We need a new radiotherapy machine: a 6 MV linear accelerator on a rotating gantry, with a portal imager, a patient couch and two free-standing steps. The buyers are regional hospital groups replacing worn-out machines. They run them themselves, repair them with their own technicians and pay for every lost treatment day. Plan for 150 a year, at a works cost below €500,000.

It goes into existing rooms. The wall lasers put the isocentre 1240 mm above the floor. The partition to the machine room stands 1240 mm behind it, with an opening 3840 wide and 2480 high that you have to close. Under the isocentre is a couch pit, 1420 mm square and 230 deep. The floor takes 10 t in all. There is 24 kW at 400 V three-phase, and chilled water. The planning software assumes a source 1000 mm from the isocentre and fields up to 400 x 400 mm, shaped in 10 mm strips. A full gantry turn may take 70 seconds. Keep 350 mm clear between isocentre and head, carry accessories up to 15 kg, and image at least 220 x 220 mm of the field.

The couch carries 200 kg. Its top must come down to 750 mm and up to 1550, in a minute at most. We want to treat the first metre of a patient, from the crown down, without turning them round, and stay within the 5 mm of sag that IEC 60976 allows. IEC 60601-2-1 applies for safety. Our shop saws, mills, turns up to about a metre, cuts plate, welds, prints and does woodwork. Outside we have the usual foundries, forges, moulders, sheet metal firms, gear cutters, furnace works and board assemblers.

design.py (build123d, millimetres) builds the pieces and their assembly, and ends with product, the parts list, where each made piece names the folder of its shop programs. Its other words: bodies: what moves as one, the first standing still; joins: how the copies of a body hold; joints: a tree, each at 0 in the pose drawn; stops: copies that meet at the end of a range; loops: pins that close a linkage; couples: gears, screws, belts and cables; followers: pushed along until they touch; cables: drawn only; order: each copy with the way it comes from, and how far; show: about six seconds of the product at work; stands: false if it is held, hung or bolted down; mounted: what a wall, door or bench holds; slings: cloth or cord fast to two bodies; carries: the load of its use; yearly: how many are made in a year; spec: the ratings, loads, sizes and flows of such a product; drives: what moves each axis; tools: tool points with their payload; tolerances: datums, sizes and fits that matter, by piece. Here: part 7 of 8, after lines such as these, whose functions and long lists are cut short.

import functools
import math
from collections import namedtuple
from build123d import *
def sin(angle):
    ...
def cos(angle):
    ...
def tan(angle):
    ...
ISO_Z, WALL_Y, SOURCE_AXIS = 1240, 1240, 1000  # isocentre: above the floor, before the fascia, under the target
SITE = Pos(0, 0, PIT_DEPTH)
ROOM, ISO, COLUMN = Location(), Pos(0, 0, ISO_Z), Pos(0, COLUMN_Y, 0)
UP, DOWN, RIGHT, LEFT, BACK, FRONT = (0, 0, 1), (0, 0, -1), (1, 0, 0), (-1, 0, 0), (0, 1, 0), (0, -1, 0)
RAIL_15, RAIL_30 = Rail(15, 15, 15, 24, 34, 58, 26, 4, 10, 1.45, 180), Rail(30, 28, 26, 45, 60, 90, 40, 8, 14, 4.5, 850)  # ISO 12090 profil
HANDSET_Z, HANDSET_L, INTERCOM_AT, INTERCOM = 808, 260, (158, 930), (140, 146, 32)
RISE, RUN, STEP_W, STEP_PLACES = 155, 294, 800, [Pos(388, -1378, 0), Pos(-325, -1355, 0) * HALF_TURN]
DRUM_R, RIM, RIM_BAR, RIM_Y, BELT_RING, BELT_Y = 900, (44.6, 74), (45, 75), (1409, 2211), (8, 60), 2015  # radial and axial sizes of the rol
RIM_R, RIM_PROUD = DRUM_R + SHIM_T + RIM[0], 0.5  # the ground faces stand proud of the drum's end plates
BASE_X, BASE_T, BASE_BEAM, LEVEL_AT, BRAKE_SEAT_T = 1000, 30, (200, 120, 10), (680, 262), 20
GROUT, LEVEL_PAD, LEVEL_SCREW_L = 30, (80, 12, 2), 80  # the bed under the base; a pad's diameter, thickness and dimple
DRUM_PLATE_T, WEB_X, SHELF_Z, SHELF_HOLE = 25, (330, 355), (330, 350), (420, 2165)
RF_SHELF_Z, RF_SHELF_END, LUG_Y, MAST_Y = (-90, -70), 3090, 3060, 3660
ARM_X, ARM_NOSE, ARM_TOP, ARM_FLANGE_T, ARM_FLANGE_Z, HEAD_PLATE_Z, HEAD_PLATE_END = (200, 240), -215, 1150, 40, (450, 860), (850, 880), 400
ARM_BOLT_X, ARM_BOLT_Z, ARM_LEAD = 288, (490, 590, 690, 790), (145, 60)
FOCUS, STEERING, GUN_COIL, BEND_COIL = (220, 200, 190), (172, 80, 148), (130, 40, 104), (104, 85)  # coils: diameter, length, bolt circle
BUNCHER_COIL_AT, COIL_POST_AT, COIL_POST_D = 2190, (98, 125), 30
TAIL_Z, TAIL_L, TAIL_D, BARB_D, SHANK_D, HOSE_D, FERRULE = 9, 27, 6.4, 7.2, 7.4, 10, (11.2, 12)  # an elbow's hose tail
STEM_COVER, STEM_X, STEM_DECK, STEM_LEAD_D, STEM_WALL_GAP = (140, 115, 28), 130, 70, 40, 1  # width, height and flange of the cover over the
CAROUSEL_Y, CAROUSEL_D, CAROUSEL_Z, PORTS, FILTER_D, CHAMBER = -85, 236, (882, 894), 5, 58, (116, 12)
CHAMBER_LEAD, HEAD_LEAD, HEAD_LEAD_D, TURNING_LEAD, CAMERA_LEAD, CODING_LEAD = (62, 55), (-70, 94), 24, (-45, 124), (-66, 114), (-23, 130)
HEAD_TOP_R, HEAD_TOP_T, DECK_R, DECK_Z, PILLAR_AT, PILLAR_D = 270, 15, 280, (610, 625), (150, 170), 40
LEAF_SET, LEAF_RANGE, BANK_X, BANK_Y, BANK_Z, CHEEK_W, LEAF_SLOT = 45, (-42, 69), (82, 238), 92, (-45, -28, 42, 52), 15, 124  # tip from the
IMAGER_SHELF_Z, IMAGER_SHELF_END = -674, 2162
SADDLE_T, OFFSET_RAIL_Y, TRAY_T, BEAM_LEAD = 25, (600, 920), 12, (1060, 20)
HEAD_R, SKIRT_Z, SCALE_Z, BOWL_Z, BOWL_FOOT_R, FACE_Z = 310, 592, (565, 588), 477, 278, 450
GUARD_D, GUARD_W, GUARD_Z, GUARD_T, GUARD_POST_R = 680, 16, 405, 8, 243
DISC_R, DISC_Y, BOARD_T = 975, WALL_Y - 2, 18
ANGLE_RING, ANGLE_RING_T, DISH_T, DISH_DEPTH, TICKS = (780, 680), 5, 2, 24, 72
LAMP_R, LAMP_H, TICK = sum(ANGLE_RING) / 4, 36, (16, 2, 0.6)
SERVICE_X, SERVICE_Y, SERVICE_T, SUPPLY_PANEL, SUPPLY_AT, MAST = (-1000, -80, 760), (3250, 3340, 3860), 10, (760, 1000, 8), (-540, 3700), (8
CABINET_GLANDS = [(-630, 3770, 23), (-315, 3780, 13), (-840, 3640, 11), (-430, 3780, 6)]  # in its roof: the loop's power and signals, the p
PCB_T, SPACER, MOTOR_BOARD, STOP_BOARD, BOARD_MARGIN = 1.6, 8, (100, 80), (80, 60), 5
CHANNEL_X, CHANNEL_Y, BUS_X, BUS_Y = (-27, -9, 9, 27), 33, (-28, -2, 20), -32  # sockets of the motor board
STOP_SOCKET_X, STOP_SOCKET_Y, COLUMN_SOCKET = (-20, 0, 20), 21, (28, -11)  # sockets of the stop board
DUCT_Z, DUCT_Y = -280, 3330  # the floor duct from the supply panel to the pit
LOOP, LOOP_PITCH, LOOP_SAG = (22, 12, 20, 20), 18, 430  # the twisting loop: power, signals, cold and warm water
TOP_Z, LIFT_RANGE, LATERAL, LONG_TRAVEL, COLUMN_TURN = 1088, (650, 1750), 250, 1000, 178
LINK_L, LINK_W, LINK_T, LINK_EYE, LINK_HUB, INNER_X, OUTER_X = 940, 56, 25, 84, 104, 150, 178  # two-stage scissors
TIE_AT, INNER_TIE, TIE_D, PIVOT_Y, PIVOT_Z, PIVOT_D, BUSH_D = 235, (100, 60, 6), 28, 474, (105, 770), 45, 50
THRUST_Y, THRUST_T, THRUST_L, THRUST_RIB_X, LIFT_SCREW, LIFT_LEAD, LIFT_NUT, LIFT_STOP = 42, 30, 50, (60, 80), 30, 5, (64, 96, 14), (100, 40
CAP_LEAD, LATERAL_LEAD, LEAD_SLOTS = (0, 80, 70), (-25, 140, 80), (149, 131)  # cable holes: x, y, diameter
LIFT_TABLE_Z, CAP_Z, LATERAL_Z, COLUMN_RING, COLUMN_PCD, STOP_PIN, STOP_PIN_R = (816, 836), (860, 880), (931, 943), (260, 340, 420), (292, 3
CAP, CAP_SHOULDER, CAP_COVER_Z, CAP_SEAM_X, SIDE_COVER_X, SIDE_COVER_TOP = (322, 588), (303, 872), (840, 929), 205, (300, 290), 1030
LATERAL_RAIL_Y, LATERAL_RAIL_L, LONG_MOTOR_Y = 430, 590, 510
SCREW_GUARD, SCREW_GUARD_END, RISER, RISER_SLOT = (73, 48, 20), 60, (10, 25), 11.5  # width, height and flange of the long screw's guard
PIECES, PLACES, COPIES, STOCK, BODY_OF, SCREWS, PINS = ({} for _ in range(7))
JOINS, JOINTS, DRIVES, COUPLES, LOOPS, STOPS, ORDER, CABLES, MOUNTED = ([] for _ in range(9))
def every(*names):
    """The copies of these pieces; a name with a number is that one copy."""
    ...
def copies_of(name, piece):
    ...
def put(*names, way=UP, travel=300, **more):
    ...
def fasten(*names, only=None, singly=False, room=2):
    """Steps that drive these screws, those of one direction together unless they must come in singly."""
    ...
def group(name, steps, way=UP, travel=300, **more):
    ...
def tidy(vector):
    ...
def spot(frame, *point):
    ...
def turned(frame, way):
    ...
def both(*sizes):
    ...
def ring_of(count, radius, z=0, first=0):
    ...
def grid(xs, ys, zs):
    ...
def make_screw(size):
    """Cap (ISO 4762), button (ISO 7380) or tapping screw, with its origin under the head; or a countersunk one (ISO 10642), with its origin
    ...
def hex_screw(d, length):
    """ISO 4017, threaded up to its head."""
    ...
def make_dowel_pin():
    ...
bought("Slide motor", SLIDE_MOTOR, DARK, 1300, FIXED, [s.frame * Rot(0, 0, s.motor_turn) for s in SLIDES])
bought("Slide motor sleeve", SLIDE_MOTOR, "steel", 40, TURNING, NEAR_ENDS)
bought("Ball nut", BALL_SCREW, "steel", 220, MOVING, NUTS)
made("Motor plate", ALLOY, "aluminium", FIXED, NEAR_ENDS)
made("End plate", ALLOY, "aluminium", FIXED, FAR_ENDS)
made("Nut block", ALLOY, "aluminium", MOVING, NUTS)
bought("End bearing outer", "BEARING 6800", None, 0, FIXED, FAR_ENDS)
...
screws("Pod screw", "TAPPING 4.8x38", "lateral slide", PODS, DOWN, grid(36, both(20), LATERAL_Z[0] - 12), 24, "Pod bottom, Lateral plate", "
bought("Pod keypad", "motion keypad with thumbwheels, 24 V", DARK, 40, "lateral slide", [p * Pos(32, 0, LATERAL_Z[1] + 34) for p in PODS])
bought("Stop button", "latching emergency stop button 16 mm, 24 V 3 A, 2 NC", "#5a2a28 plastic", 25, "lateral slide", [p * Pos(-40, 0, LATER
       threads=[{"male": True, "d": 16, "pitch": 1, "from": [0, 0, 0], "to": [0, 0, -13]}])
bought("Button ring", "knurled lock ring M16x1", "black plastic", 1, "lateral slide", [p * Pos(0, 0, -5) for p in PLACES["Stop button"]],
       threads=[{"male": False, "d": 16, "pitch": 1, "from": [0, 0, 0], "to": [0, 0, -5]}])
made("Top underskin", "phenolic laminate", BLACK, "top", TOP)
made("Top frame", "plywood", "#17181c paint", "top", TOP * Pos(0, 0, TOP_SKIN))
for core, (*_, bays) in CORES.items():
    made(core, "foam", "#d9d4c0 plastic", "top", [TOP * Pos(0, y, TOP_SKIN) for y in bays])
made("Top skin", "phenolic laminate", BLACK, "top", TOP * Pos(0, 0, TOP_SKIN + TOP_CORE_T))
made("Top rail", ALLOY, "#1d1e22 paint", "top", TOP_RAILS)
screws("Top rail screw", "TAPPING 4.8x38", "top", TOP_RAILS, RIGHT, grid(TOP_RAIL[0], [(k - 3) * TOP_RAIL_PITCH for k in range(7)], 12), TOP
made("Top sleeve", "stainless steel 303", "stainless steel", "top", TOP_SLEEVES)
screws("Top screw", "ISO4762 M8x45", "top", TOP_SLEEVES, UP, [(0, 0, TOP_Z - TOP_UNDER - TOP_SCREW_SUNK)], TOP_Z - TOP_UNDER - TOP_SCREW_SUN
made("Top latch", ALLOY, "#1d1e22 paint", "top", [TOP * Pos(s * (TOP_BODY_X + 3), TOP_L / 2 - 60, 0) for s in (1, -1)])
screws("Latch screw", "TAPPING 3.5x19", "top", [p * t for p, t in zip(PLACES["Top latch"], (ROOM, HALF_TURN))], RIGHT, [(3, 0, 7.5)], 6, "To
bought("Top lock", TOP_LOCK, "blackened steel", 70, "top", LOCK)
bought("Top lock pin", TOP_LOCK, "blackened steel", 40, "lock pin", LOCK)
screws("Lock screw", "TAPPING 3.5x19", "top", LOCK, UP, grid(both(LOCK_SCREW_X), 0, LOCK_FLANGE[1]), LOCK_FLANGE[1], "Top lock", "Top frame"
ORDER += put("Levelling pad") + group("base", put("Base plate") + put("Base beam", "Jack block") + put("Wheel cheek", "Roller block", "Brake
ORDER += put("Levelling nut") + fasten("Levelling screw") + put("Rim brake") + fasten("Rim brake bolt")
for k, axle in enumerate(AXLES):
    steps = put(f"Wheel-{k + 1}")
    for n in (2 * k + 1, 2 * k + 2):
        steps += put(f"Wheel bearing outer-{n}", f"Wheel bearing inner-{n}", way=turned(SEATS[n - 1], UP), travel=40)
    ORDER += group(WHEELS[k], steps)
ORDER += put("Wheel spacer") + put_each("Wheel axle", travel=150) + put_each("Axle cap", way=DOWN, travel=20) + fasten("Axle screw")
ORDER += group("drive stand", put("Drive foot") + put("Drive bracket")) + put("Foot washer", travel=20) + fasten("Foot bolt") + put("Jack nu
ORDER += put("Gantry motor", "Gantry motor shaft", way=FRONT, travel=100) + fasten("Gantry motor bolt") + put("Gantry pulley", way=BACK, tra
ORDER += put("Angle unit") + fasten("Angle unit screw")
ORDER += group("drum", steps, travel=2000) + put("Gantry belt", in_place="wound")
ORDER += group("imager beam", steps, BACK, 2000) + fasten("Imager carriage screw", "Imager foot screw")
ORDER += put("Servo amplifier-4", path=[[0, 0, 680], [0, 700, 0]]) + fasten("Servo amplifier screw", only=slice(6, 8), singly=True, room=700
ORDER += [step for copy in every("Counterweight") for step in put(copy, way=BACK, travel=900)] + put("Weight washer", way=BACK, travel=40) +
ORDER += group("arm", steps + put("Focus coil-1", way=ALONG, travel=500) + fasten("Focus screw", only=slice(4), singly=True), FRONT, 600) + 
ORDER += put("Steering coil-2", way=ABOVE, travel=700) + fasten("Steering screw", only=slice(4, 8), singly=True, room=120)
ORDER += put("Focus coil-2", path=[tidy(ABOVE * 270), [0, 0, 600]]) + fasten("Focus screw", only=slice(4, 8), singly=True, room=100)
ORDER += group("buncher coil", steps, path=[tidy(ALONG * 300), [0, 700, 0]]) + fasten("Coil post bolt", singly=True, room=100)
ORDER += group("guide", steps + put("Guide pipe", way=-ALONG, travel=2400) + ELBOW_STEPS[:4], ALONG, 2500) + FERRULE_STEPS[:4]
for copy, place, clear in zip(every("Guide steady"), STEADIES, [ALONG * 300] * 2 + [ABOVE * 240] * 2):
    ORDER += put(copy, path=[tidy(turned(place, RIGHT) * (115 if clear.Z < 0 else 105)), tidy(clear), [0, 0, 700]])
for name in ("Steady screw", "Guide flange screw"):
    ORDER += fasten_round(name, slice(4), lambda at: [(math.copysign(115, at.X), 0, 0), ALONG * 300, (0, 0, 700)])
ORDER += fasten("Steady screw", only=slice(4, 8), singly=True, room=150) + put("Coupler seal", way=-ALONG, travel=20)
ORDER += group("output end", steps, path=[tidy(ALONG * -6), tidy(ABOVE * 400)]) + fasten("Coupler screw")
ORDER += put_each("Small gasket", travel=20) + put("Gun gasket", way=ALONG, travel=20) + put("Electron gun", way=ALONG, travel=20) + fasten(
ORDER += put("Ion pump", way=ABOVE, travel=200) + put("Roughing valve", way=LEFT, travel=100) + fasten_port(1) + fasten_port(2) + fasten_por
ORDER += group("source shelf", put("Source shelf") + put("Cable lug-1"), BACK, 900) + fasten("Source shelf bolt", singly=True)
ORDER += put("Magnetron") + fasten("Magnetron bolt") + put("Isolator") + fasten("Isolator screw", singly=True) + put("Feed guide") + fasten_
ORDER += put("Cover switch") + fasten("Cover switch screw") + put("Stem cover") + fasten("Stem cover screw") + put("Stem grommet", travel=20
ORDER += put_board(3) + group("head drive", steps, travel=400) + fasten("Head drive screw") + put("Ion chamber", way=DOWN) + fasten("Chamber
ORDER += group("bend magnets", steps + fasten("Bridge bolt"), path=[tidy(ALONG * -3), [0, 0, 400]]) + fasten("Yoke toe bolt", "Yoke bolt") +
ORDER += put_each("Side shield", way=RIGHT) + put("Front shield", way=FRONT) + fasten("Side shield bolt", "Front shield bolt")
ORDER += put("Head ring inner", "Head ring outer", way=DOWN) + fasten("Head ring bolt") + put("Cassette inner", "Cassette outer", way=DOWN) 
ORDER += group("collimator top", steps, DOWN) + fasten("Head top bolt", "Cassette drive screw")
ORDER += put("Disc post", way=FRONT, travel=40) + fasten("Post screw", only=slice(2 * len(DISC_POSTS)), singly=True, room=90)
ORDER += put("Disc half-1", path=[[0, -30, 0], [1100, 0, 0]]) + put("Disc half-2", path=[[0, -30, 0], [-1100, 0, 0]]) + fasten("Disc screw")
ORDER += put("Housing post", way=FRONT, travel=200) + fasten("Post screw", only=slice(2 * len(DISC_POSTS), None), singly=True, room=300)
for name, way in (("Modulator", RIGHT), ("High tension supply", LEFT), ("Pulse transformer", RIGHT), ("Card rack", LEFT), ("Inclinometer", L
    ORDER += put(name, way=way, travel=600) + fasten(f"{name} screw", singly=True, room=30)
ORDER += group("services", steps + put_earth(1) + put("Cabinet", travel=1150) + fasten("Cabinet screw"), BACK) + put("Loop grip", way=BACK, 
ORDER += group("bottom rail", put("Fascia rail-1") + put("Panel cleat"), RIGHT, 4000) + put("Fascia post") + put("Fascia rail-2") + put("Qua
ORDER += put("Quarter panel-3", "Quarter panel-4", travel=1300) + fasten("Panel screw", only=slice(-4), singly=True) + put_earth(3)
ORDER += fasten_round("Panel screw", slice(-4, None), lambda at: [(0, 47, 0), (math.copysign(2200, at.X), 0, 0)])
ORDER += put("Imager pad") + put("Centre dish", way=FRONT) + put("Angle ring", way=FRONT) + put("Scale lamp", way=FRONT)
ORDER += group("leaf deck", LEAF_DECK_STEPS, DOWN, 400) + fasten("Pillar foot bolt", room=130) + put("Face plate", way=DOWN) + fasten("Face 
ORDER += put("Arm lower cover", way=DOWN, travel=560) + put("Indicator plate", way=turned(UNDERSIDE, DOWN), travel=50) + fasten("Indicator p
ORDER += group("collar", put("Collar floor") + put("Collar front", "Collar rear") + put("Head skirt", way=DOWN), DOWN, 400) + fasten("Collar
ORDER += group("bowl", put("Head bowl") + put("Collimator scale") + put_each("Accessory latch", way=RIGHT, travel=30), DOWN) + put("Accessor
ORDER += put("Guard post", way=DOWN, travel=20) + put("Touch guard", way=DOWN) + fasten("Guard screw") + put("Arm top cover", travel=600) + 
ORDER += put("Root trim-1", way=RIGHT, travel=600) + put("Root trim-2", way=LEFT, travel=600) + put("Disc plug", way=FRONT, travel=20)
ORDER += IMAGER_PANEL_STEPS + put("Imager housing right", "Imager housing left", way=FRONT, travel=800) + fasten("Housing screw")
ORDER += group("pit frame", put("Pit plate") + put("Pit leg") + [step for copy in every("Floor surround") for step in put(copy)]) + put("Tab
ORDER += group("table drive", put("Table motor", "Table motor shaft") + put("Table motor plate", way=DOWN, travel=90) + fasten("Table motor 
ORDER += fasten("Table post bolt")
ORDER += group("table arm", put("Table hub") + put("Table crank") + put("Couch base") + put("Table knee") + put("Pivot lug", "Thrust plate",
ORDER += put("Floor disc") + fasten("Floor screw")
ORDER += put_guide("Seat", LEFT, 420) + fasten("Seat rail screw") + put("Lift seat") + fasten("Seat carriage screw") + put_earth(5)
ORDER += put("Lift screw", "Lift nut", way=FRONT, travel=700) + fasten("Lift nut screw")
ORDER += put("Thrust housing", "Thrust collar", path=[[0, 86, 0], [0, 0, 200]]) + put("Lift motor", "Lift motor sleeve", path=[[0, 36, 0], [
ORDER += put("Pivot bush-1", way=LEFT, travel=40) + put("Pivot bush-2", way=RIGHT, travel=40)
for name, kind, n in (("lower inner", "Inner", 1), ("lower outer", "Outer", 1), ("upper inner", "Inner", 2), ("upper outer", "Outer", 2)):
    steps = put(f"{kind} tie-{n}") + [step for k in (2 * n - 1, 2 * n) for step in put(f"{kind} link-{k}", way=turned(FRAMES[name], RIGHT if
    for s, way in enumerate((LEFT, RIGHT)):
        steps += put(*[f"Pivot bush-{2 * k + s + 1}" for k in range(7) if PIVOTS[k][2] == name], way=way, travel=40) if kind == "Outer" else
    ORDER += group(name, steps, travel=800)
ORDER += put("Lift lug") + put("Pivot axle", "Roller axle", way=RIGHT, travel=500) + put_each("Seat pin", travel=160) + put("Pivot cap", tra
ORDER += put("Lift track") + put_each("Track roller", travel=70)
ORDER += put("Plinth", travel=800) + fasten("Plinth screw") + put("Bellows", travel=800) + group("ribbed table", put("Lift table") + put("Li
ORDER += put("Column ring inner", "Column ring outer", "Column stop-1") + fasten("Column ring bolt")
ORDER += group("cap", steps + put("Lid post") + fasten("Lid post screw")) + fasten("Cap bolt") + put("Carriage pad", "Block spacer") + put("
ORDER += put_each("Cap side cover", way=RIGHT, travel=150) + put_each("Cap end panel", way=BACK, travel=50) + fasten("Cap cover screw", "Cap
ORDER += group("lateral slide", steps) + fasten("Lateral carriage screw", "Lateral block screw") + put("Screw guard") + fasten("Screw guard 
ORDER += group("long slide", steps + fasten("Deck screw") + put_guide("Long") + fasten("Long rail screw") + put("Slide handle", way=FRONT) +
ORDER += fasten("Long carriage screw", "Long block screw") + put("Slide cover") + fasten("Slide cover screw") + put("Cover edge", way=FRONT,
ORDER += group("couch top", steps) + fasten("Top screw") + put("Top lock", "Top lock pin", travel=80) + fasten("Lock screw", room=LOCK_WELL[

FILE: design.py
ORDER += put("Door right", "Door left", way=FRONT) + fasten("Door screw") + put("Monitor", "Intercom", "Handset holder", way=FRONT)
ORDER += fasten("Monitor screw", "Intercom screw", "Holder screw") + put("Monitor housing", way=FRONT) + put("Handset", path=[[0, 0, 10], [0, -100, 0]]) + put("Handset keypad", way=FRONT)
for k, place in enumerate(STEP_PLACES):
    far, dowels = turned(place, BACK), every("Step dowel")[12 * k:12 * k + 12]
    steps = put(f"Step side near-{k + 1}") + put(*dowels[:6], way=far, travel=40) + put(*every("Step tread")[3 * k:3 * k + 3], way=far, travel=60)
    steps += put(*every("Step riser")[3 * k:3 * k + 3], f"Step back-{k + 1}", way=far, travel=820) + put(*dowels[6:], way=far, travel=40) + put(f"Step side far-{k + 1}", way=far, travel=60)
    steps += put(f"Step pull-{2 * k + 1}", way=-far, travel=60) + put(f"Step pull-{2 * k + 2}", way=far, travel=60) + fasten("Pull screw", only=slice(4 * k, 4 * k + 4))
    ORDER += group(STEP_BODIES[k], steps, turned(place, RIGHT), 1000)

def cable(d, finish, *route):
    """A cable through corner points, with bends of four diameters. A name in the route changes the body, a Location the frame."""
    body, frame, stations = None, ROOM, []
    for item in route:
        if isinstance(item, str):
            body = item
        elif isinstance(item, Location):
            frame = item
        else:
            stations.append((body, spot(SITE * frame, *item)))
    legs = [b - a for (_, a), (_, b) in zip(stations, stations[1:])]
    needs = [0] + [4 * d * tan(a.get_angle(b) / 2) for a, b in zip(legs, legs[1:])] + [0]
    share = [1] + [min(1, 0.98 * leg.length / max(1, a + b)) for leg, a, b in zip(legs, needs, needs[1:])] + [1]
    through = []
    for k, (body, point) in enumerate(stations):
        back = needs[k] * min(share[k], share[k + 1])
        ends = [(legs[k - 1], -back)] * (k > 0) + [(legs[min(k, len(legs) - 1)], back)] * (k == 0 or back > 1)
        through += [[body, [round(v, 1) for v in point + leg.normalized() * run], tidy(leg.normalized())] for leg, run in ends]
    CABLES.append({"d": d, "finish": finish, "through": through})


def round_about(radius, z, start, end):
    """Corner points of an arc about the z axis."""
    count = math.ceil(abs(end - start) / 25)
    return [(radius * cos(a), radius * sin(a), z) for a in (start + (end - start) * k / count for k in range(count + 1))]


def socket(board, x, y, rise=34):
    """The last two points of a lead that is plugged into a board from above."""
    return board, (x, y, rise), (x, y, PCB_T)


def unit(name, n=1):
    return PLACES[name][n - 1]


POWER, SIGNAL, HIGH_TENSION, COLD, WARM, EARTH = "black rubber", "grey plastic", "#b5342c plastic", "#2f5f9e plastic", "#c0562b plastic", "#7fa832 plastic"
RACK_X = unit("Card rack").position.X
STOP_IN, STOP_COIL, STOP_DOORS = (socket(STOP_BOARD_AT, x, STOP_SOCKET_Y, 60) for x in STOP_SOCKET_X)
STOP_COUCH, STOP_BUS, STOP_GANTRY = (socket(STOP_BOARD_AT, x, -STOP_SOCKET_Y, 190) for x in STOP_SOCKET_X)


def from_socket(plug):
    return plug[0], plug[2], plug[1]


def by_duct(x, z):
    """Down through the cabinet's floor, forward under its door, and up on to the room's floor."""
    return ROOM, (x, DUCT_Y, z), (x, DUCT_Y, -50), (x, DUCT_Y - 150, -50), (x, DUCT_Y - 250, 10)


def gland(n, z):
    return (*CABINET_GLANDS[n][:2], z)


def to_couch(start, x):
    """From the supply panel to the gantry end of the couch base, with a twisting turn in the pit."""
    return ("ground", *start, ROOM, (spot(start[0], *start[-1]).X, DUCT_Y, spot(start[0], *start[-1]).Z), (spot(start[0], *start[-1]).X, DUCT_Y, DUCT_Z), (x, 700, DUCT_Z), (x, 170, DUCT_Z), (x, 170, -180),
            "turntable", (x, 40, -180), (x, 40, -65), (x, -540, -65), (x, -640, 60))


def up_the_scissors(x, to):
    """Under the lower inner frame, round the middle axle, and over the upper outer frame to the column's centre."""
    half, over = LINK_L / 2, INNER_TIE[1] / 2 + 8
    return (COLUMN, (x, 490, 60), "lower inner", FRAMES["lower inner"], (-x, 70 - half, -over), (-x, half + 25, -over), "upper outer", FRAMES["upper outer"], (x, -half - 25, over), (x, 60 - half, over),
            (x, -TIE_AT - 70, 0), (x, 70 - TIE_AT, 0), (x, -50, over), (x, TIE_AT + 30, over), "lift table", COLUMN, (x, 330, 745), (x, 270, 795), (x / 4, 60, 795), (to, -40, 795), (to, -40, 850))


def twist(n):
    """It hangs in a U, 1300 long, which takes half a turn each way."""
    (x, z), near, far = LOOP_AT[n], LUG_Y + 120, MAST_Y - 120
    return ((x, MAST_Y + 130, z), (x, far - z, z), (x, far - z, z - LOOP_SAG), "gantry", (x, near + z, z - LOOP_SAG), (x, near + z, z), (x, LUG_Y - 65, z))


def earth_lug(n):
    return unit("Earth lug", n), (50, 0, 3.7), (21, 0, 3.7)


def coil_side(k, x, y, z, out=0):
    """A point on the side of a bend coil, or this far out from it."""
    return spot(ISO.inverse() * POLES[k], 0, 0, 45) + Vector(x, y, z).normalized() * (BEND_COIL[0] / 2 + out)

def wire_panel():
    """Supply panel."""
    cable(24, POWER, "ground", ROOM, (-760, DUCT_Y, -60), (-760, DUCT_Y, 1085), (-760, 3645, 1085), (-760, 3645, 960))
    cable(14, POWER, "ground", SUPPLY, (-150, 370, 50), (-90, 370, 50))
    cable(8, POWER, "ground", SUPPLY, (-200, 450, 60), (-200, 495, 60), (110, 495, 60), (110, 450, 60))
    cable(5, POWER, "ground", SUPPLY, (160, 391, 68), *STOP_IN)
    cable(5, SIGNAL, "ground", *from_socket((STOP_BOARD_AT, (0, STOP_SOCKET_Y, 140), STOP_COIL[2])), SUPPLY, (-50, 391, 148), (-50, 391, 100))
    cable(14, POWER, "ground", SUPPLY, (-65, 310, 60), (-65, 220, 60), (-60, -240, 130))
    for u, d, v in ((-270, 10, -70), (-140, 10, -70), (20, 8, -40), (140, 8, -40), (260, 8, -40)):
        cable(d, POWER, "ground", SUPPLY, (u, -240, 140), (u, -170, 140), (u, -120, 80), (u, v, 80))
        cable(5, SIGNAL, "ground", *from_socket(STOP_BUS), SUPPLY, (u, 220, 198), (u, 220, 60), (u, 80 - v, 60))
    cable(10, POWER, "ground", ROOM, gland(2, 960), gland(2, 1350), (240, 3760, 1350), (240, 3760, 210))
    cable(5, SIGNAL, "ground", ROOM, (-385, 3780, 840), gland(3, 840), gland(3, 1380), (560, 3700, 1380), (560, 3700, 430))  # the tank's level switch
    cable(14, POWER, "ground", SUPPLY, (-260, 450, 90), (-260, 560, 90), (-250, 560, -60), (-250, 330, -60), (-150, 330, -60))
    cable(5, SIGNAL, "ground", SUPPLY, (155, 330, -60), (-70, 330, -60))
    cable(5, SIGNAL, "ground", *from_socket(STOP_GANTRY), SUPPLY, (389, 349, 198), (389, 349, -60), (245, 349, -60))
    cable(7, SIGNAL, "ground", SUPPLY, (245, 310, -60), (310, 310, -60), (310, -560, -60))  # door interlock and console stop, through the floor
    cable(8, POWER, "ground", SUPPLY, (-360, -150, -60), (-389, -150, -60), (-389, -150, 90), (-389, 40, 90), (-315, 40, 90))


def wire_gantry_drive():
    """Gantry drive, angle unit and rim brake."""
    cable(6, POWER, "ground", SUPPLY, (-170, 40, 160), *by_duct(SUPPLY_AT[0] - 170, 550), (0, 2500, 10), (0, 2500, ISO_Z - RIM_R), (0, RIM_Y[1] + 152, ISO_Z - RIM_R))
    for u, d, finish, end in ((-150, 12, POWER, (620, 1895, 213)), (-125, 8, SIGNAL, (880, 1800, 228))):
        x = 1080 + 2 * d
        cable(d, finish, "ground", SUPPLY, (u, 40, 160), *by_duct(SUPPLY_AT[0] + u, 550), (x, 2900, 10), (x, end[1], 70), (*end[:2], 70), end)


def wire_doors():
    """Doors: monitors, intercom and handset."""
    for door_at, (x, z), deep in ((DOORS[0], MONITOR_LEAD, -50), (DOORS[1], MONITOR_LEAD, -50), (DOORS[0], INTERCOM_AT, 0)):
        lane = math.copysign(1180 + x / 8, door_at.position.X)
        cable(7, SIGNAL, "ground", *from_socket((STOP_BOARD_AT, (STOP_SOCKET_X[2], STOP_SOCKET_Y, STOP_BOARD_AT.position.Y - DUCT_Y), STOP_DOORS[2])), *by_duct(-240 + x / 8, 600), (lane, 3000, 5), door_at, (x, 160, 5), (x, 160, z), (x, deep, z))
    cable(7, "#cfcfc8 plastic", "ground", DOORS[0], (MONITOR_LEAD[0], -50, MONITOR_LEAD[1] - 4), (0, 90, MONITOR_LEAD[1] - 4), (HANDSET_LEAD[0], 90, HANDSET_LEAD[1]), (HANDSET_LEAD[0], -24, HANDSET_LEAD[1]),
          (26, -22, 330), (22, -22, 262), (-34, -22, 262), (-36, -22, 330), (0, -22, 740), (0, -22, HANDSET_Z + 89))


def wire_couch():
    """Couch: through the floor duct, up the turntable's centre and along the scissors."""
    cable(10, POWER, "ground", SUPPLY, (20, 40, 110), ROOM, (-520, DUCT_Y, 550), (-520, DUCT_Y, -85), (0, 800, -85), (0, TABLE_MOTOR_Y + 211, -85))
    cable(12, POWER, *to_couch((SUPPLY, (-270, 40, 160)), 0), COLUMN, (0, 480, 60), (0, THRUST_Y + THRUST_T + THRUST_L + sum(long for _, long in LIFT_MOTOR), 72))
    cap_gap = CAP_Z[1] + 22
    cable(8, POWER, *to_couch((SUPPLY, (140, 40, 110)), -16), *up_the_scissors(-128, -14), "column", (-14, 76, 840), (-14, 76, cap_gap), (-LATERAL - 10, 76, cap_gap))
    for k, (start, d, finish) in enumerate((((SUPPLY, (260, 40, 110)), 8, POWER), (from_socket(STOP_COUCH), 7, SIGNAL))):
        x, y, slot, bend = 2 + 12 * k, 66 + 11 * k, LEAD_SLOTS[k], 205 - 15 * k  # a rolling loop under the lid, and a slant through its slots
        over_the_cap = ("column", (x, y, 840), (x, y, cap_gap), (bend, y, cap_gap), "lateral slide", (bend, slot, cap_gap), (25, slot, cap_gap), (-55, slot, 958), (-100 - 20 * k, slot, 958))
        last = [(-120, 330, 953), (-190, 400, 951), (-190, 610, 951), PODS[1], (-125, 0, 951), (-48, 0, 951)] if k else [(-100, 420, 958), (-100, LONG_MOTOR_Y + 1, 965)]
        cable(d, finish, *to_couch(start, 20 + 12 * k), *up_the_scissors(128 + 11 * k, x), *over_the_cap, *last)
    cable(6, SIGNAL, "lateral slide", PODS[0], (-48, 0, 951), (-125, 0, 951), COLUMN, (190, 610, 951), (-190, 610, 951), PODS[1], (-125, 0, 951), (-48, 0, 951))
    cable(3, SIGNAL, "lateral slide", COLUMN, (SCREW_GUARD[0] / 2, GUARD_START - 6, 950), (190, GUARD_START - 6, 947), (190, 590, 947), PODS[0], (-115, 0, 946), (-48, 0, 946))
    for s, pod in zip((1, -1), PODS):
        cable(2, SIGNAL, "lateral slide", pod, (-32, 0, 951), (10, 0, 951), (10, 0, LATERAL_Z[1] + 34))
        cable(3, SIGNAL, "lateral slide", COLUMN, (s * (CAP_SEAM_X + 1), -CAP[1] - 4, 950), (s * 196, -CAP[1] - 4, 947), (s * 196, 590, 947), pod, (-115, 0, 949), (-48, 0, 949))
        cable(3, SIGNAL, "lateral slide", COLUMN, (s * 296, 570, 937), (s * 296, 600, 937), (s * 296, 615, 957), (s * 205, 598, 953), pod, (-115, 0, 953), (-48, 0, 953))
    cable(5, SIGNAL, *to_couch(from_socket(socket(STOP_BOARD_AT, *COLUMN_SOCKET, 190)), -28), *up_the_scissors(-139, -28), (0, -COLUMN_RING[0] / 2, 850))


def wire_mast():
    """The twisting loop from the mast to the drum."""
    exchanger_top = SERVICE_T + CASES["Heat exchanger"].high
    cable(LOOP[0], POWER, "ground", SUPPLY, (-90, 390, -70), (-90, 748, -70), ISO, (-300, MAST_Y + 130, 18), *twist(0), (-105, 2920, 5))
    cable(LOOP[1], SIGNAL, "ground", SUPPLY, (225, 385, -80), (225, 712, -80), ISO, (-130, MAST_Y + 130, -18), *twist(1), (-90, 2920, -35))
    cable(LOOP[2], COLD, "ground", ROOM, (240, 3790, 110), (240, 3900, 110), ISO, (240, 3900, 18), *twist(2), (120, 2900, 5))
    cable(LOOP[3], WARM, "ground", ROOM, (300, 3400, exchanger_top), (300, 3400, 700), (140, 3790, 900), ISO, (140, MAST_Y + 130, -18), *twist(3), (120, 2900, -35))
    cable(20, COLD, "ground", ROOM, (520, 3400, exchanger_top), (520, 3400, 360), (520, 3490, 360))
    cable(20, COLD, "ground", ROOM, (420, 3640, 100), (320, 3640, 100))
    for x, finish in ((300, COLD), (500, WARM)):  # the building's chilled water
        cable(20, finish, "ground", ROOM, (x, 3360, 120), (x, 3260, 120), (x, 3260, -10))


def wire_earths():
    """From the earth bar to each frame; the drum's earth is a core of the loop's power cable."""
    cable(6, EARTH, "ground", SUPPLY, (-300, 290, 30), *earth_lug(1))
    for n, u, way in ((2, -335, [(-1100, 3000, 4), (-1100, 2100, 4), (-1070, 1950, BASE_T + 5)]), (3, -345, [(-1120, 3000, 4), (-1450, 1500, 4), (-1450, 1400, 104)])):
        cable(6, EARTH, "ground", SUPPLY, (u, 290, 30), (u, 190, 30), *by_duct(SUPPLY_AT[0] + u, 700), *way, *earth_lug(n))
    cable(6, EARTH, "gantry", ISO, (-75, 2780, -50), *earth_lug(4))
    cable(6, EARTH, *to_couch((SUPPLY, (-325, 290, 30), (-325, 170, 30)), -40), COLUMN, (-40, 515, 42), *earth_lug(5)[::2])

def wire_drum():
    """In the drum."""
    cable(20, POWER, "gantry", ISO, (-125, 2780, -20), (-125, 2640, -20), (-560, 2400, 100), (-560, 1918, 100))
    cable(12, POWER, "gantry", ISO, (-142, 2780, 12), (-142, 2660, 12), (-530, 2360, 230), (-530, 2200, 230), (-SHELF_HOLE[0] + 20, SHELF_HOLE[1] - 8, 240), (-SHELF_HOLE[0] + 20, SHELF_HOLE[1] - 8, 520), (-SHELF_HOLE[0] + 20, 1930, 520))
    cable(5, SIGNAL, "gantry", unit("Inclinometer"), (-30, 0, 20), (-70, 0, 20), (-70, 160, 20), (-45, 160, 20))
    cable(16, SIGNAL, "gantry", ISO, (-90, 2780, 0), (-90, 2620, 0), (-500, 2360, 200), (-500, 2200, 200), (-SHELF_HOLE[0], SHELF_HOLE[1], 240), (-SHELF_HOLE[0], SHELF_HOLE[1], 460), (-SHELF_HOLE[0], 1930, 460))
    cable(16, HIGH_TENSION, "gantry", ISO, (-380, DRUM_MID - 190, 0), (380, DRUM_MID - 190, 0))
    cable(16, HIGH_TENSION, "gantry", ISO, (SHELF_HOLE[0], 1918, 180), (SHELF_HOLE[0], SHELF_HOLE[1] - 14, 180), (SHELF_HOLE[0], SHELF_HOLE[1] - 14, 450), (SHELF_HOLE[0], 1930, 450))
    cable(16, HIGH_TENSION, "gantry", ISO, (SHELF_HOLE[0], 1930, 530), (SHELF_HOLE[0], SHELF_HOLE[1] + 14, 530), (SHELF_HOLE[0], SHELF_HOLE[1] + 14, 240), (500, 2200, 200), (500, 2400, 200), (500, 2470, 300), MAGNETRON, (STEM_X, -120, 280), (STEM_X, -6, 280), (STEM_X, -6, 140))
    cable(10, HIGH_TENSION, "gantry", MAGNETRON, (STEM_X, 10, 140), (STEM_X, 10, 260), (STEM_X, 200, 260), GUIDE, (0, -110, CELLS_END + 240), (0, -23, CELLS_END + 240))
    to_pumps = [(GUIDE, *grid(14 - ARM_LEAD[0], 12 - ARM_LEAD[1], (1150, 250))), ((-250, 1560, 800), (-200, 2150, 780), (-200, 2150, 560), (-200, 2350, 520))]
    for n, (pump, way) in enumerate(zip(PLACES["Ion pump"], to_pumps)):
        cable(6, HIGH_TENSION, "gantry", ISO, (RACK_X + 40 + 12 * n, 1640, 610), (RACK_X + 40 + 12 * n, 1640, 700), (-420, 1490, 700 + 12 * n), (-250, 1490, 700 + 12 * n),
              *way, pump, (130 * (2 * n - 1), 95, 40), (45 * (2 * n - 1), 95, 40))
    for z in both(LAMP_R):
        cable(4, SIGNAL, "gantry", ISO, (RACK_X, 1930, 400), (RACK_X, 2100, 400), (-SHELF_HOLE[0] - 15, SHELF_HOLE[1] - 18, 400), (-SHELF_HOLE[0] - 15, SHELF_HOLE[1] - 18, 60), (-370, 2000, 60), (-300, 2000, 60),
              (0, 1450, z / 4), (0, 1310, z / 4), (0, 1310, z), (0, DISC_Y - DISH_T - ANGLE_RING_T, z))


def wire_source():
    """From the card rack, down through its shelf and across the drum: the control of the microwave source."""
    def across(n, z):
        x, y = -545 - 14 * n, 2030 + 14 * n
        return ISO, (x, 1930, 480), (x, y, 480), (x, y, z)
    cable(7, SIGNAL, "gantry", *across(0, -20), (560, 2030, -20), (560, 1918, -20))  # the thyratron's trigger, and the dosimetry's inhibit
    cable(9, POWER, "gantry", *across(1, -50), (620, 2044, -50), (620, 1918, -50))  # its heater and reservoir
    cable(9, POWER, "gantry", *across(2, 20), (580, 2058, 20), (580, 2058, 480), (580, 1930, 480))  # the heater windings of magnetron and gun
    cable(7, SIGNAL, "gantry", *across(3, 50), (640, 2072, 50), (640, 2400, 50), MAGNETRON, (STEM_X, -180, -30), (STEM_X, -110, -30))  # the tuner's motor and potentiometer
    cable(5, SIGNAL, "gantry", *across(4, 75), (680, 2086, 75), (680, 2400, 75), unit("Cover switch"), (-50, 0, 10), (-10, 0, 10))
    cable(7, SIGNAL, "gantry", *across(5, 180), (-615, 1918, 180))  # the high tension supply's set point and inhibit
    cable(5, SIGNAL, "gantry", ISO, (95, 2830, -45), (-65, 2830, -45))  # flow switch and temperature sensor, on to the rack by the junction box's signal cable


def wire_imager():
    """Imager."""
    cable(8, POWER, "gantry", ISO, (RACK_X - 20, 1930, 430), (RACK_X - 20, SHELF_HOLE[1] + 18, 430), (-SHELF_HOLE[0] - 15, SHELF_HOLE[1] + 18, 430), (-SHELF_HOLE[0] - 15, SHELF_HOLE[1] + 18, -50),
          (-380, 2000, -50), (-290, 2000, -50), (-110, 1900, -460), (0, 1900, -460), (0, 1900, IMAGER_SHELF_Z + 130))
    cable(8, POWER, "gantry", ISO, (0, 1980, -600), (0, 2060, -600), (0, 2060, -470), (0, IMAGER_SHELF_END + 20, -470), (0, IMAGER_SHELF_END + 20, -549))
    cable(8, SIGNAL, "gantry", ISO, (-35, 1900, -600), (-200, 1900, -600), (-200, 1900, -740), (-93, 2090, -740), "imager arm", (-93, 2500, -740), (-20, 2500, -760), (0, 2400, -760), (0, BEAM_LEAD[0], -760), (0, BEAM_LEAD[0], -625),
          (75, 1105, -625), "imager panel", (230, 1105, -625), (230, 1036, -625), (-60, 1036, -625), (-60, 1000, -625))
    for mount in CASE_MOUNTS:
        x, y, z = spot(ISO.inverse() * mount, -28, 0, 11)
        cable(3, SIGNAL, "imager panel", ISO, (x, y, z), (x * 0.92, y, z), (x * 0.92, 1018, z), (x * 0.8, 1018, z), (x * 0.8, 1000, z))
    for s, y in zip((1, -1), OFFSET_RAIL_Y):  # to free the clamps
        cable(5, SIGNAL, "imager panel", ISO, (0, y + s * 80, TRAY_Z + TRAY_T), (0, y + s * 80, TRAY_Z - 8), (0, y + s * RAIL_15.car_wide / 2, TRAY_Z - 8))


def wire_arm():
    """Along the arm: head harness and coil harness."""
    from_rack = (ISO, (RACK_X, 1640, 610), (RACK_X, 1640, 735), (-420, 1470, 735), (-250, 1470, 735))
    cable(12, SIGNAL, "gantry", *from_rack, GUIDE, (-ARM_LEAD[0], -ARM_LEAD[1] - 8, 1150), (-ARM_LEAD[0], -ARM_LEAD[1] - 8, 200), ISO, (-70, 440, 960), *socket(MOTOR_BOARDS[2], BUS_X[0], BUS_Y, 72))
    for k, (d, u, aside) in enumerate(((7, -8, (-5.5, -2)), (6, 6, (-3, 5.5)))):  # camera and field lamp; the coding switches
        x, y = HEAD_LEAD[0] + aside[0], HEAD_LEAD[1] + aside[1]
        cable(d, (POWER, SIGNAL)[k], "gantry", ISO, *grid(RACK_X - 10 * k, 1660, (610, 752 + 9 * k)), *grid((-420, -250), 1470, 752 + 9 * k), GUIDE, *grid(u - ARM_LEAD[0], -ARM_LEAD[1] - 20, (1150, 200)),
              ISO, (-108 + 9 * k, 430, 905), (-108 + 9 * k, 200, 905), (x, y, 915 - 8 * k), (x, y, HEAD_PLATE_Z[0]))
    coils = [(PLACES["Gun coil"][0], GUN_COIL), (FOCUS_AT[2], FOCUS), (FOCUS_AT[1], FOCUS), (STEERING_AT[1], STEERING), (FOCUS_AT[0], FOCUS), (STEERING_AT[0], STEERING)]
    for n, (place, (d, length, _)) in enumerate(coils):
        s, lane = spot(GUIDE.inverse() * place, 0, 0, length / 2).Z, (-ARM_LEAD[0] + 6 * (n % 2), ARM_LEAD[1] + 5 * (n - 3))
        cable(6, POWER, "gantry", ISO, (RACK_X - 20 - 10 * n, 1640, 610), (RACK_X - 20 - 10 * n, 1640, 690), (-420, 1450 + 10 * n, 690), (-250, 1450 + 10 * n, 690), GUIDE, (*lane, 1200), (*lane, s), (-d / 2 * cos(25), d / 2 * sin(25), s))
    feeds = [((-8, 10), [ISO, (-75, 375, 1100), coil_side(3, 0, 1, 0)]), ((8, 16), [ISO, (-85, 400, 1010), (-75, 200, 990), coil_side(5, 0, 0.6, -0.8, 60), coil_side(5, 0, 0.6, -0.8)])]
    returns = [((-13, -2), [ISO, (-95, 385, 1130), coil_side(0, 0, 1, 0.3, 45), coil_side(0, 0, 1, 0.3)]),
               ((16, -3), [ISO, (-76, 400, 1020), (-45, 150, 985), *[coil_side(2, 0, 0.6, -0.8, out) - Vector(25, 0, 0) for out in (60, 0)]])]
    for k, (lane, way) in enumerate(feeds + returns):  # single cores, out and back for each string of bend coils
        start, y, z = (RACK_X + 20 + 14 * (k % 2), 1640 - 20 * (k // 2)), 1495 + 14 * (k % 2), 755 - 18 * (k // 2)
        cable(10, POWER, "gantry", ISO, (*start, 610), (*start, z), (-420, y, z), (-250, y, z), GUIDE, *grid(lane[0] - ARM_LEAD[0], lane[1] - ARM_LEAD[1], (1150, 100)), *way)
    for a, b in ((0, 1), (3, 4)):  # the four coils of the first two magnets lie in series, and so do the two of the last
        along = (POLES[b].position - POLES[a].position).normalized()
        cable(6, POWER, "gantry", ISO, coil_side(a, *along), coil_side(b, *-along))
    for a, way, clear in ((1, (0, 0, -1), 22), (2, (0, 0.5, 0.87), 10)):
        cable(6, POWER, "gantry", ISO, *[coil_side(k, *way, out) for k, out in ((a, 0), (a, clear), (a + 3, clear), (a + 3, 0))])
    for k in range(2):  # each dose channel has a screened lead of its own, with its 320 V
        x, y, across = *CHAMBER_LEAD, Vector(-2, 2.2, 0) * (1 - 2 * k)
        end = [Vector(x, y, HEAD_PLATE_Z[0] - CHAMBER[1] / 2) + across, Vector(x, y, 0).normalized() * CHAMBER[0] / 2 + Vector(0, 0, HEAD_PLATE_Z[0] - CHAMBER[1] / 2) + across]
        cable(5, SIGNAL, "gantry", ISO, (RACK_X + 80 + 8 * k, 1640, 610), (RACK_X + 80 + 8 * k, 1640, 675), (-400, 1500 + 8 * k, 675), (-250, 1500 + 8 * k, 675), GUIDE, *grid(12 - ARM_LEAD[0], ARM_LEAD[1] + 6 * k, (1200, 220)),
              ISO, (85 + 7 * k, 430, 900), (85 + 7 * k, 130, 899), Vector(x, y, 899) + across, *end)
    cable(4, SIGNAL, "gantry", *from_socket(socket(MOTOR_BOARDS[2], CHANNEL_X[3], CHANNEL_Y)), ISO, (-90, 302, 922), (-90, 450, 922), GUIDE, (-ARM_LEAD[0], ARM_LEAD[1] - 16, 260), (-ARM_LEAD[0], ARM_LEAD[1] - 16, 420),
          unit("Distance indicator"), (-70, 0, 40), (-26, 0, 40))


def wire_water():
    """From the manifold and back: coils, load, magnetron and isolator; and up one guide pipe, through the target's pipe and down the other."""
    for s, finish, x in ((1, COLD, 118), (-1, WARM, 142)):
        y, (front, rear), target = -s * ARM_LEAD[1], ELBOWS[1 - s:3 - s], ELBOWS[4 + (s < 0)]
        lanes = [(ARM_LEAD[0] + u, y + v) for u in both(7) for v in both(7)]
        risers = [(ISO, (x, 2812 + 14 * n, 30), (x, 2812 + 14 * n, 370 - 2 * y + 12 * n), GUIDE) for n in range(5)]
        ways = [(*riser, (*lane, 2150)) for riser, lane in zip(risers, lanes)]
        if s > 0:  # through the load, then the coils of the first two bends
            cable(10, finish, "gantry", *ways[0], (*lanes[0], 250), unit("Water load"), (20, 90, 96), (20, 19, 96))
            cable(10, finish, "gantry", unit("Water load"), (105, 0, 96), (140, 0, 96), (140, 0, 30), ISO, (75, 300, 980), coil_side(0, 0, 0.3, -1))
        else:
            cable(10, finish, "gantry", *ways[0], (*lanes[0], 220), (-20, 110, 130), ISO, (-75, 300, 980), coil_side(3, 0, 0.3, -1))
        for way, lane, place in zip(ways[1:3], lanes[1:3], FOCUS_AT):
            z = spot(GUIDE.inverse() * place, 0, 0, FOCUS[1] / 2).Z
            cable(8, finish, "gantry", *way, (*lane, z), Vector(lane).normalized() * FOCUS[0] / 2 + Vector(0, 0, z))
        cable(8, finish, "gantry", *risers[4], *[on_circle(FOCUS[0] + out, BUNCHER_COIL_AT + FOCUS[1] / 2, -45 - 20 * s)[0] for out in (120, 0)])
        last = 2 if s > 0 else 5  # the two coils of the last bend have a pair of hoses to themselves
        cable(8, finish, "gantry", *ways[3], (*lanes[3], 230), *[(105, 100, 130)] * (s > 0), *[(-40, 130, 130)] * (s < 0), ISO, (s * 60, 330, 965), (s * 60, 140, 965), coil_side(last, 0, 0.75, -0.66, 50), coil_side(last, 0, 0.75, -0.66))
        cable(HOSE_D, finish, "gantry", ISO, (x, 2800, -40 + 10 * s), (x, 2740, -40 + 10 * s), (s * PIPE_X, 2640, -40), rear, (130, 0, TAIL_Z), (TAIL_L, 0, TAIL_Z))
        cable(HOSE_D, finish, "gantry", front, (TAIL_L, 0, TAIL_Z), (90, 0, TAIL_Z), ISO, (s * 100, 350, 945), target, (120, 0, TAIL_Z), (TAIL_L, 0, TAIL_Z))
        cable(10, finish, "gantry", ISO, (165, 2735 + x, -10), (300, 2735 + x, -10), MAGNETRON, (x, 160, x / 3 - 100), (x, 110, x / 3 - 100))
        cable(8, finish, "gantry", ISO, (165, 2700 + x, -35), (300, 2700 + x, -35), unit("Isolator"), (s * 20, 115, 70), (s * 20, 62, 70))


def wire_head():
    """Fixed head, as far as the cable cassette."""
    cable(5, POWER, "gantry", *from_socket(socket(MOTOR_BOARDS[2], CHANNEL_X[1], CHANNEL_Y, 50)), ISO, (9, HEAD_MOTOR_Y + 25, 938))
    cable(5, POWER, "gantry", *from_socket(socket(MOTOR_BOARDS[2], CHANNEL_X[2], CHANNEL_Y, 93)), ISO, (-9, HEAD_MOTOR_Y + 22, 981))  # its brake and second potentiometer
    cable(5, POWER, "gantry", *from_socket(socket(MOTOR_BOARDS[2], CHANNEL_X[0], CHANNEL_Y, 62)), ISO, (86, 250, 950), (86, CAROUSEL_Y - 10, 955), (22, CAROUSEL_Y - 10, 950))
    cable(10, POWER, "gantry", *from_socket(socket(MOTOR_BOARDS[2], BUS_X[1], BUS_Y, 50)), ISO, (HEAD_LEAD[0], 300, 938), *grid(HEAD_LEAD[0] + 4, HEAD_LEAD[1] - 1, (930, HEAD_PLATE_Z[0])))


def wire_collimator():
    """In the collimator."""
    cable(10, POWER, "collimator", ISO, (*TURNING_LEAD, HEAD_TOP_Z + HEAD_TOP_T), (*TURNING_LEAD, 750), *socket(MOTOR_BOARDS[1], BUS_X[0], BUS_Y, 60))
    cable(5, SIGNAL, "collimator", *from_socket(socket(MOTOR_BOARDS[1], BUS_X[1], BUS_Y)), *socket(MOTOR_BOARDS[0], BUS_X[0], BUS_Y))
    for k, bank in enumerate(BANKS):
        turn = bank * Pos(0, 0, -LEAF_Z)
        s = 1 - 2 * k
        cable(5, SIGNAL, "collimator", *from_socket(socket(MOTOR_BOARDS[k], BUS_X[1], BUS_Y, 100 - 20 * k)), turn, (175, s * 110, 735), (175, s * 80, 778), (175, s * 42, 778))
        cable(4, "#b06a1e plastic", "collimator", turn, (235, 0, 778), (BANK_X[1] + 40, 0, 778), (BANK_X[1] + 40, 0, LEAF_Z + 42))
    for motor, board, channel, z in ((unit("Backup motor"), 0, 3, 590), (unit("Lower motor", 2), 0, 2, 550), (unit("Backup motor", 2), 1, 0, 590), (unit("Lower motor"), 1, 3, 550)):
        end, x = spot(ISO.inverse() * motor, 0, 0, 40), spot(ISO.inverse() * MOTOR_BOARDS[board], CHANNEL_X[channel], 0, 0).X
        start, rise = math.degrees(math.atan2(end.Y, end.X)), math.degrees(math.acos(x / 288))
        start += 360 * (board == 1 and start < 0)
        cable(4, POWER, "collimator", motor, (0, 0, 46), (0, 0, 70), ISO, *round_about(291, z, start + math.copysign(8, rise - start), rise), (x, 288 * sin(rise), 667), *socket(MOTOR_BOARDS[board], CHANNEL_X[channel], CHANNEL_Y))
    cable(4, POWER, "collimator", ISO, (WEDGE_X, 170, HEAD_TOP_Z - 28), (WEDGE_X, 170, 700), *socket(MOTOR_BOARDS[0], CHANNEL_X[1], CHANNEL_Y, 67))
    cable(7, POWER, "collimator", ISO, (*CAMERA_LEAD, HEAD_TOP_Z + HEAD_TOP_T), (*CAMERA_LEAD, 760), (-105, 85, 760), (-105, PUPIL_Y - 26, 760), (-45, PUPIL_Y - 26, 760))
    guard_loop = [(p[0], p[1], BOWL_Z + 13) for p in ring_of(3, GUARD_POST_R, 0, 30)]
    for n, (x, y, z) in enumerate(guard_loop):
        angle = (30, 150, -90)[n]
        cable(3, SIGNAL, "collimator", ISO, (x, y, z), (x, y, 515 + 4 * n), *round_about(280, 515 + 4 * n, angle, 88 + 2 * n), (10 - 10 * n, 288, 560), (10 - 10 * n, 288, 700), *socket(MOTOR_BOARDS[0], BUS_X[2], BUS_Y, 67))
    for angle, (x, y, _) in zip((0, 90, 180, -90), ring_of(4, 3.5)):  # the coding switches, up to the cable cassette
        way = round_about(278, LATCH_LEAD_Z, angle, 104)
        cable(4, SIGNAL, "collimator", ISO, (290 * cos(angle), 290 * sin(angle), LATCH_LEAD_Z), *way, (-75, 278, 560), (-75, 278, 700),
              *grid(CODING_LEAD[0] + x, CODING_LEAD[1] + y, (700, HEAD_TOP_Z + HEAD_TOP_T)))


for wire in (wire_panel, wire_gantry_drive, wire_doors, wire_couch, wire_mast, wire_earths, wire_drum, wire_source, wire_imager, wire_arm, wire_water, wire_head, wire_collimator):
    wire()

if __name__ == "__main__":
    assembly = Compound(children=[
        *copies_of("Slide motor", make_slide_motor()),  # Slide motor
        *copies_of("Slide motor sleeve", make_slide_motor_sleeve()),  # Slide motor sleeve
        *copies_of("Ball nut", make_ball_nut()),  # Ball nut
        *copies_of("Motor plate", make_motor_plate()),  # Motor plate
        *copies_of("End plate", make_end_plate()),  # End plate
        *copies_of("Nut block", make_nut_block()),  # Nut block
        *copies_of("End bearing outer", make_end_bearing_outer()),  # End bearing outer
        *copies_of("End bearing inner", make_end_bearing_inner()),  # End bearing inner
        *copies_of("Cap screw M4x12", make_screw("ISO4762 M4x12")),  # Cap screw M4x12
        *copies_of("Cap screw M5x20", make_screw("ISO4762 M5x20")),  # Cap screw M5x20
        *copies_of("Imager ball screw", make_imager_ball_screw()),  # Imager ball screw
        *copies_of("Cap screw M5x30", make_screw("ISO4762 M5x30")),  # Cap screw M5x30
        *copies_of("Cap screw M5x16", make_screw("ISO4762 M5x16")),  # Cap screw M5x16
        *copies_of("Lateral ball screw", make_lateral_ball_screw()),  # Lateral ball screw
        *copies_of("Countersunk screw M5x30", make_screw("ISO10642 M5x30")),  # Countersunk screw M5x30
        *copies_of("Long ball screw", make_long_ball_screw()),  # Long ball screw
        *copies_of("Cap screw M5x55", make_screw("ISO4762 M5x55")),  # Cap screw M5x55
        *copies_of("Fascia rail", make_fascia_rail()),  # Fascia rail
        *copies_of("Fascia post", make_fascia_post()),  # Fascia post
        *copies_of("Quarter panel", make_quarter_panel()),  # Quarter panel
        *copies_of("Panel cleat", make_panel_cleat()),  # Panel cleat
        *copies_of("Panel screw", make_screw("TAPPING 4.8x19")),  # Panel screw
        *copies_of("Door right", make_door_right()),  # Door right
        *copies_of("Door left", make_door_left()),  # Door left
        *copies_of("Monitor", make_monitor()),  # Monitor
        *copies_of("Cap screw M4x25", make_screw("ISO4762 M4x25")),  # Cap screw M4x25
        *copies_of("Monitor housing", make_monitor_housing()),  # Monitor housing
        *copies_of("Handset holder", make_handset_holder()),  # Handset holder
        *copies_of("Holder screw", make_screw("TAPPING 3.5x16")),  # Holder screw
        *copies_of("Handset", make_handset()),  # Handset
        *copies_of("Handset keypad", make_handset_keypad()),  # Handset keypad
        *copies_of("Intercom", make_intercom()),  # Intercom
        *copies_of("Step side near", make_step_side_near()),  # Step side near
        *copies_of("Step side far", make_step_side_far()),  # Step side far
        *copies_of("Step tread", make_step_tread()),  # Step tread
        *copies_of("Step riser", make_step_riser()),  # Step riser
        *copies_of("Step back", make_step_back()),  # Step back
        *copies_of("Step dowel", make_step_dowel()),  # Step dowel
        *copies_of("Step pull", make_step_pull()),  # Step pull
        *copies_of("Pull screw", make_screw("ISO7380 M4x25")),  # Pull screw
        *copies_of("Base plate", make_base_plate()),  # Base plate
        *copies_of("Base beam", make_base_beam()),  # Base beam
        *copies_of("Wheel cheek", make_wheel_cheek()),  # Wheel cheek
        *copies_of("Wheel", make_wheel()),  # Wheel
        *copies_of("Wheel bearing outer", make_wheel_bearing_outer()),  # Wheel bearing outer
        *copies_of("Wheel bearing inner", make_wheel_bearing_inner()),  # Wheel bearing inner
        *copies_of("Wheel spacer", make_wheel_spacer()),  # Wheel spacer
        *copies_of("Wheel axle", make_wheel_axle()),  # Wheel axle
        *copies_of("Axle cap", make_axle_cap()),  # Axle cap
        *copies_of("Cap screw M12x30", make_screw("ISO4762 M12x30")),  # Cap screw M12x30
        *copies_of("Levelling nut", make_levelling_nut()),  # Levelling nut
        *copies_of("Levelling pad", make_levelling_pad()),  # Levelling pad
        *copies_of("Levelling screw", hex_screw(20, LEVEL_SCREW_L)),  # Levelling screw
        *copies_of("Roller block", make_roller_block()),  # Roller block
        *copies_of("Guide roller", make_guide_roller()),  # Guide roller
        *copies_of("Brake seat", make_brake_seat()),  # Brake seat
        *copies_of("Rim brake", make_rim_brake()),  # Rim brake
        *copies_of("Drive bracket", make_drive_bracket()),  # Drive bracket
        *copies_of("Drive foot", make_drive_foot()),  # Drive foot
        *copies_of("Foot washer", make_foot_washer()),  # Foot washer
        *copies_of("Foot bolt", make_screw("ISO4762 M16x40")),  # Foot bolt
        *copies_of("Jack block", make_jack_block()),  # Jack block
        *copies_of("Jack screw", hex_screw(12, 70)),  # Jack screw
        *copies_of("Jack nut", make_jack_nut()),  # Jack nut
        *copies_of("Gantry motor", make_gantry_motor()),  # Gantry motor
        *copies_of("Gantry motor shaft", make_gantry_motor_shaft()),  # Gantry motor shaft
        *copies_of("Cap screw M10x25", make_screw("ISO4762 M10x25")),  # Cap screw M10x25
        *copies_of("Gantry pulley", make_gantry_pulley()),  # Gantry pulley
        *copies_of("Gantry belt", make_gantry_belt()),  # Gantry belt
        *copies_of("Angle unit", make_angle_unit()),  # Angle unit
        *copies_of("Cap screw M6x20", make_screw("ISO4762 M6x20")),  # Cap screw M6x20
        *copies_of("Drum rim", make_drum_rim()),  # Drum rim
        *copies_of("Rim chair", make_rim_chair()),  # Rim chair
        *copies_of("Cap screw M12x70", make_screw("ISO4762 M12x70")),  # Cap screw M12x70
        *copies_of("Belt ring", make_belt_ring()),  # Belt ring
        *copies_of("Drum band", make_drum_band()),  # Drum band
        *copies_of("Cap screw M6x16", make_screw("ISO4762 M6x16")),  # Cap screw M6x16
        *copies_of("Shim", make_shim()),  # Shim
        *copies_of("Drum front", make_drum_front()),  # Drum front
        *copies_of("Drum back", make_drum_back()),  # Drum back
        *copies_of("Drum web", make_drum_web()),  # Drum web
        *copies_of("Drum shelf", make_drum_shelf()),  # Drum shelf
        *copies_of("Imager shelf", make_imager_shelf()),  # Imager shelf
        *copies_of("Source shelf", make_source_shelf()),  # Source shelf
        *copies_of("Source gusset", make_source_gusset()),  # Source gusset
        *copies_of("Cap screw M10x35", make_screw("ISO4762 M10x35")),  # Cap screw M10x35
        *copies_of("Cable lug", make_cable_lug()),  # Cable lug
        *copies_of("Counterweight", make_counterweight()),  # Counterweight
        *copies_of("Weight bar", make_weight_bar()),  # Weight bar
        *copies_of("Weight stud", make_weight_stud()),  # Weight stud
        *copies_of("Weight washer", make_weight_washer()),  # Weight washer
        *copies_of("Weight nut", make_weight_nut()),  # Weight nut
        *copies_of("Arm side", make_arm_side()),  # Arm side
        *copies_of("Arm flange", make_arm_flange()),  # Arm flange
        *copies_of("Head plate", make_head_plate()),  # Head plate
        *copies_of("Arm saddle", make_arm_saddle()),  # Arm saddle
        *copies_of("Drum saddle", make_drum_saddle()),  # Drum saddle
        *copies_of("Indicator bar", make_indicator_bar()),  # Indicator bar
        *copies_of("Arm bolt", make_screw("ISO4762 M20x65")),  # Arm bolt
        *copies_of("Distance indicator", make_distance_indicator()),  # Distance indicator
        *copies_of("Head grommet", make_head_grommet()),  # Head grommet
        *copies_of("Side shield", make_side_shield()),  # Side shield
        *copies_of("Front shield", make_front_shield()),  # Front shield
        *copies_of("Front shield bolt", make_screw("ISO4762 M12x45")),  # Front shield bolt
        *copies_of("Guide cell", make_guide_cell()),  # Guide cell
        *copies_of("Long buncher", make_long_buncher()),  # Long buncher
        *copies_of("Short buncher", make_short_buncher()),  # Short buncher
        *copies_of("Output coupler", make_output_coupler()),  # Output coupler
        *copies_of("Input coupler", make_input_coupler()),  # Input coupler
        *copies_of("Coupler iris", make_coupler_iris()),  # Coupler iris
        *copies_of("Guide flange", make_guide_flange()),  # Guide flange
        *copies_of("Coupler seal", make_coupler_seal()),  # Coupler seal
        *copies_of("Coupler screw", make_screw("ISO4762 M6x90")),  # Coupler screw
        *copies_of("Guide steady", make_guide_steady()),  # Guide steady
        *copies_of("Cap screw M8x25", make_screw("ISO4762 M8x25")),  # Cap screw M8x25
        *copies_of("Cap screw M6x25", make_screw("ISO4762 M6x25")),  # Cap screw M6x25
        *copies_of("Guide pipe", make_guide_pipe()),  # Guide pipe
        *copies_of("Pipe elbow", make_pipe_elbow()),  # Pipe elbow
        *copies_of("Hose ferrule", make_hose_ferrule()),  # Hose ferrule
        *copies_of("Focus coil", make_focus_coil()),  # Focus coil
        *copies_of("Steering coil", make_steering_coil()),  # Steering coil
        *copies_of("Gun coil", make_gun_coil()),  # Gun coil
        *copies_of("Coil plate", make_coil_plate()),  # Coil plate
        *copies_of("Coil post", make_coil_post()),  # Coil post
        *copies_of("Cap screw M12x40", make_screw("ISO4762 M12x40")),  # Cap screw M12x40
        *copies_of("Focus screw", make_screw("ISO4762 M8x35")),  # Focus screw
        *copies_of("Small nipple", make_small_nipple()),  # Small nipple
        *copies_of("Gun nipple", make_gun_nipple()),  # Gun nipple
        *copies_of("Small gasket", make_small_gasket()),  # Small gasket
        *copies_of("Gun gasket", make_gun_gasket()),  # Gun gasket
        *copies_of("Electron gun", make_electron_gun()),  # Electron gun
        *copies_of("Ion pump", make_ion_pump()),  # Ion pump
        *copies_of("Roughing valve", make_roughing_valve()),  # Roughing valve
        *copies_of("Flight bellows", make_flight_bellows()),  # Flight bellows
        *copies_of("Cap screw M4x16", make_screw("ISO4762 M4x16")),  # Cap screw M4x16
        *copies_of("Water load", make_water_load()),  # Water load
        *copies_of("Feed window", make_feed_window()),  # Feed window
        *copies_of("Feed guide", make_feed_guide()),  # Feed guide
        *copies_of("Isolator", make_isolator()),  # Isolator

        *copies_of("Magnetron", make_magnetron()),  # Magnetron
        *copies_of("Stem cover", make_stem_cover()),  # Stem cover
        *copies_of("Cap screw M5x10", make_screw("ISO4762 M5x10")),  # Cap screw M5x10
        *copies_of("Stem grommet", make_stem_grommet()),  # Stem grommet
        *copies_of("Flight tube", make_flight_tube()),  # Flight tube
        *copies_of("Target holder", make_target_holder()),  # Target holder
        *copies_of("Target pipe", make_target_pipe()),  # Target pipe
        *copies_of("Target", make_target()),  # Target
        *copies_of("Primary cone", make_primary_cone()),  # Primary cone
        *copies_of("Cone bridge", make_cone_bridge()),  # Cone bridge
        *copies_of("Magnet yoke", make_magnet_yoke()),  # Magnet yoke
        *copies_of("Magnet pole", make_magnet_pole()),  # Magnet pole
        *copies_of("Short shoe", make_short_shoe()),  # Short shoe
        *copies_of("Reverse shoe", make_reverse_shoe()),  # Reverse shoe
        *copies_of("Long shoe", make_long_shoe()),  # Long shoe
        *copies_of("Bend coil", make_bend_coil()),  # Bend coil
        *copies_of("Pole bolt", make_screw("ISO4762 M8x150")),  # Pole bolt
        *copies_of("Bridge bolt", make_screw("ISO4762 M8x65")),  # Bridge bolt
        *copies_of("Yoke bolt", make_screw("ISO4762 M12x35")),  # Yoke bolt
        *copies_of("Dowel pin", make_dowel_pin()),  # Dowel pin
        *copies_of("Top shield", make_top_shield()),  # Top shield
        *copies_of("Top shield bolt", make_screw("ISO4762 M10x40")),  # Top shield bolt
        *copies_of("Carousel motor", make_carousel_motor()),  # Carousel motor
        *copies_of("Carousel shaft", make_carousel_shaft()),  # Carousel shaft
        *copies_of("Cap screw M4x30", make_screw("ISO4762 M4x30")),  # Cap screw M4x30
        *copies_of("Carousel", make_carousel()),  # Carousel
        *copies_of("Beam filter", make_beam_filter()),  # Beam filter
        *copies_of("Index plunger", make_index_plunger()),  # Index plunger
        *copies_of("Plunger nose", make_plunger_nose()),  # Plunger nose
        *copies_of("Ion chamber", make_ion_chamber()),  # Ion chamber
        *copies_of("Head ring inner", make_head_ring_inner()),  # Head ring inner
        *copies_of("Head ring outer", make_head_ring_outer()),  # Head ring outer
        *copies_of("Head ring bolt", make_screw("ISO4762 M8x45")),  # Head ring bolt
        *copies_of("Cassette inner", make_cassette_inner()),  # Cassette inner
        *copies_of("Cassette outer", make_cassette_outer()),  # Cassette outer
        *copies_of("Cassette screw", make_screw("ISO4762 M4x45")),  # Cassette screw
        *copies_of("Head motor", make_head_motor()),  # Head motor
        *copies_of("Head motor shaft", make_head_motor_shaft()),  # Head motor shaft
        *copies_of("Head motor plate", make_head_motor_plate()),  # Head motor plate
        *copies_of("Head pinion", make_head_pinion()),  # Head pinion
        *copies_of("Head top plate", make_head_top_plate()),  # Head top plate
        *copies_of("Cap screw M8x30", make_screw("ISO4762 M8x30")),  # Cap screw M8x30
        *copies_of("Head pillar", make_head_pillar()),  # Head pillar
        *copies_of("Leaf deck", make_leaf_deck()),  # Leaf deck
        *copies_of("Face plate", make_face_plate()),  # Face plate
        *copies_of("Leaf guide", make_leaf_guide()),  # Leaf guide
        *copies_of("Leaf keeper", make_leaf_keeper()),  # Leaf keeper
        *copies_of("Bank cheek", make_bank_cheek()),  # Bank cheek
        *copies_of("Bank bolt", make_screw("ISO4762 M6x110")),  # Bank bolt
        *copies_of("Leaf motor plate", make_leaf_motor_plate()),  # Leaf motor plate
        *copies_of("Leaf low", make_leaf_low()),  # Leaf low
        *copies_of("Leaf upper", make_leaf_upper()),  # Leaf upper
        *copies_of("Leaf lower", make_leaf_lower()),  # Leaf lower
        *copies_of("Leaf high", make_leaf_high()),  # Leaf high
        *copies_of("Leaf motor", make_leaf_motor()),  # Leaf motor
        *copies_of("Leaf nut", make_leaf_nut()),  # Leaf nut
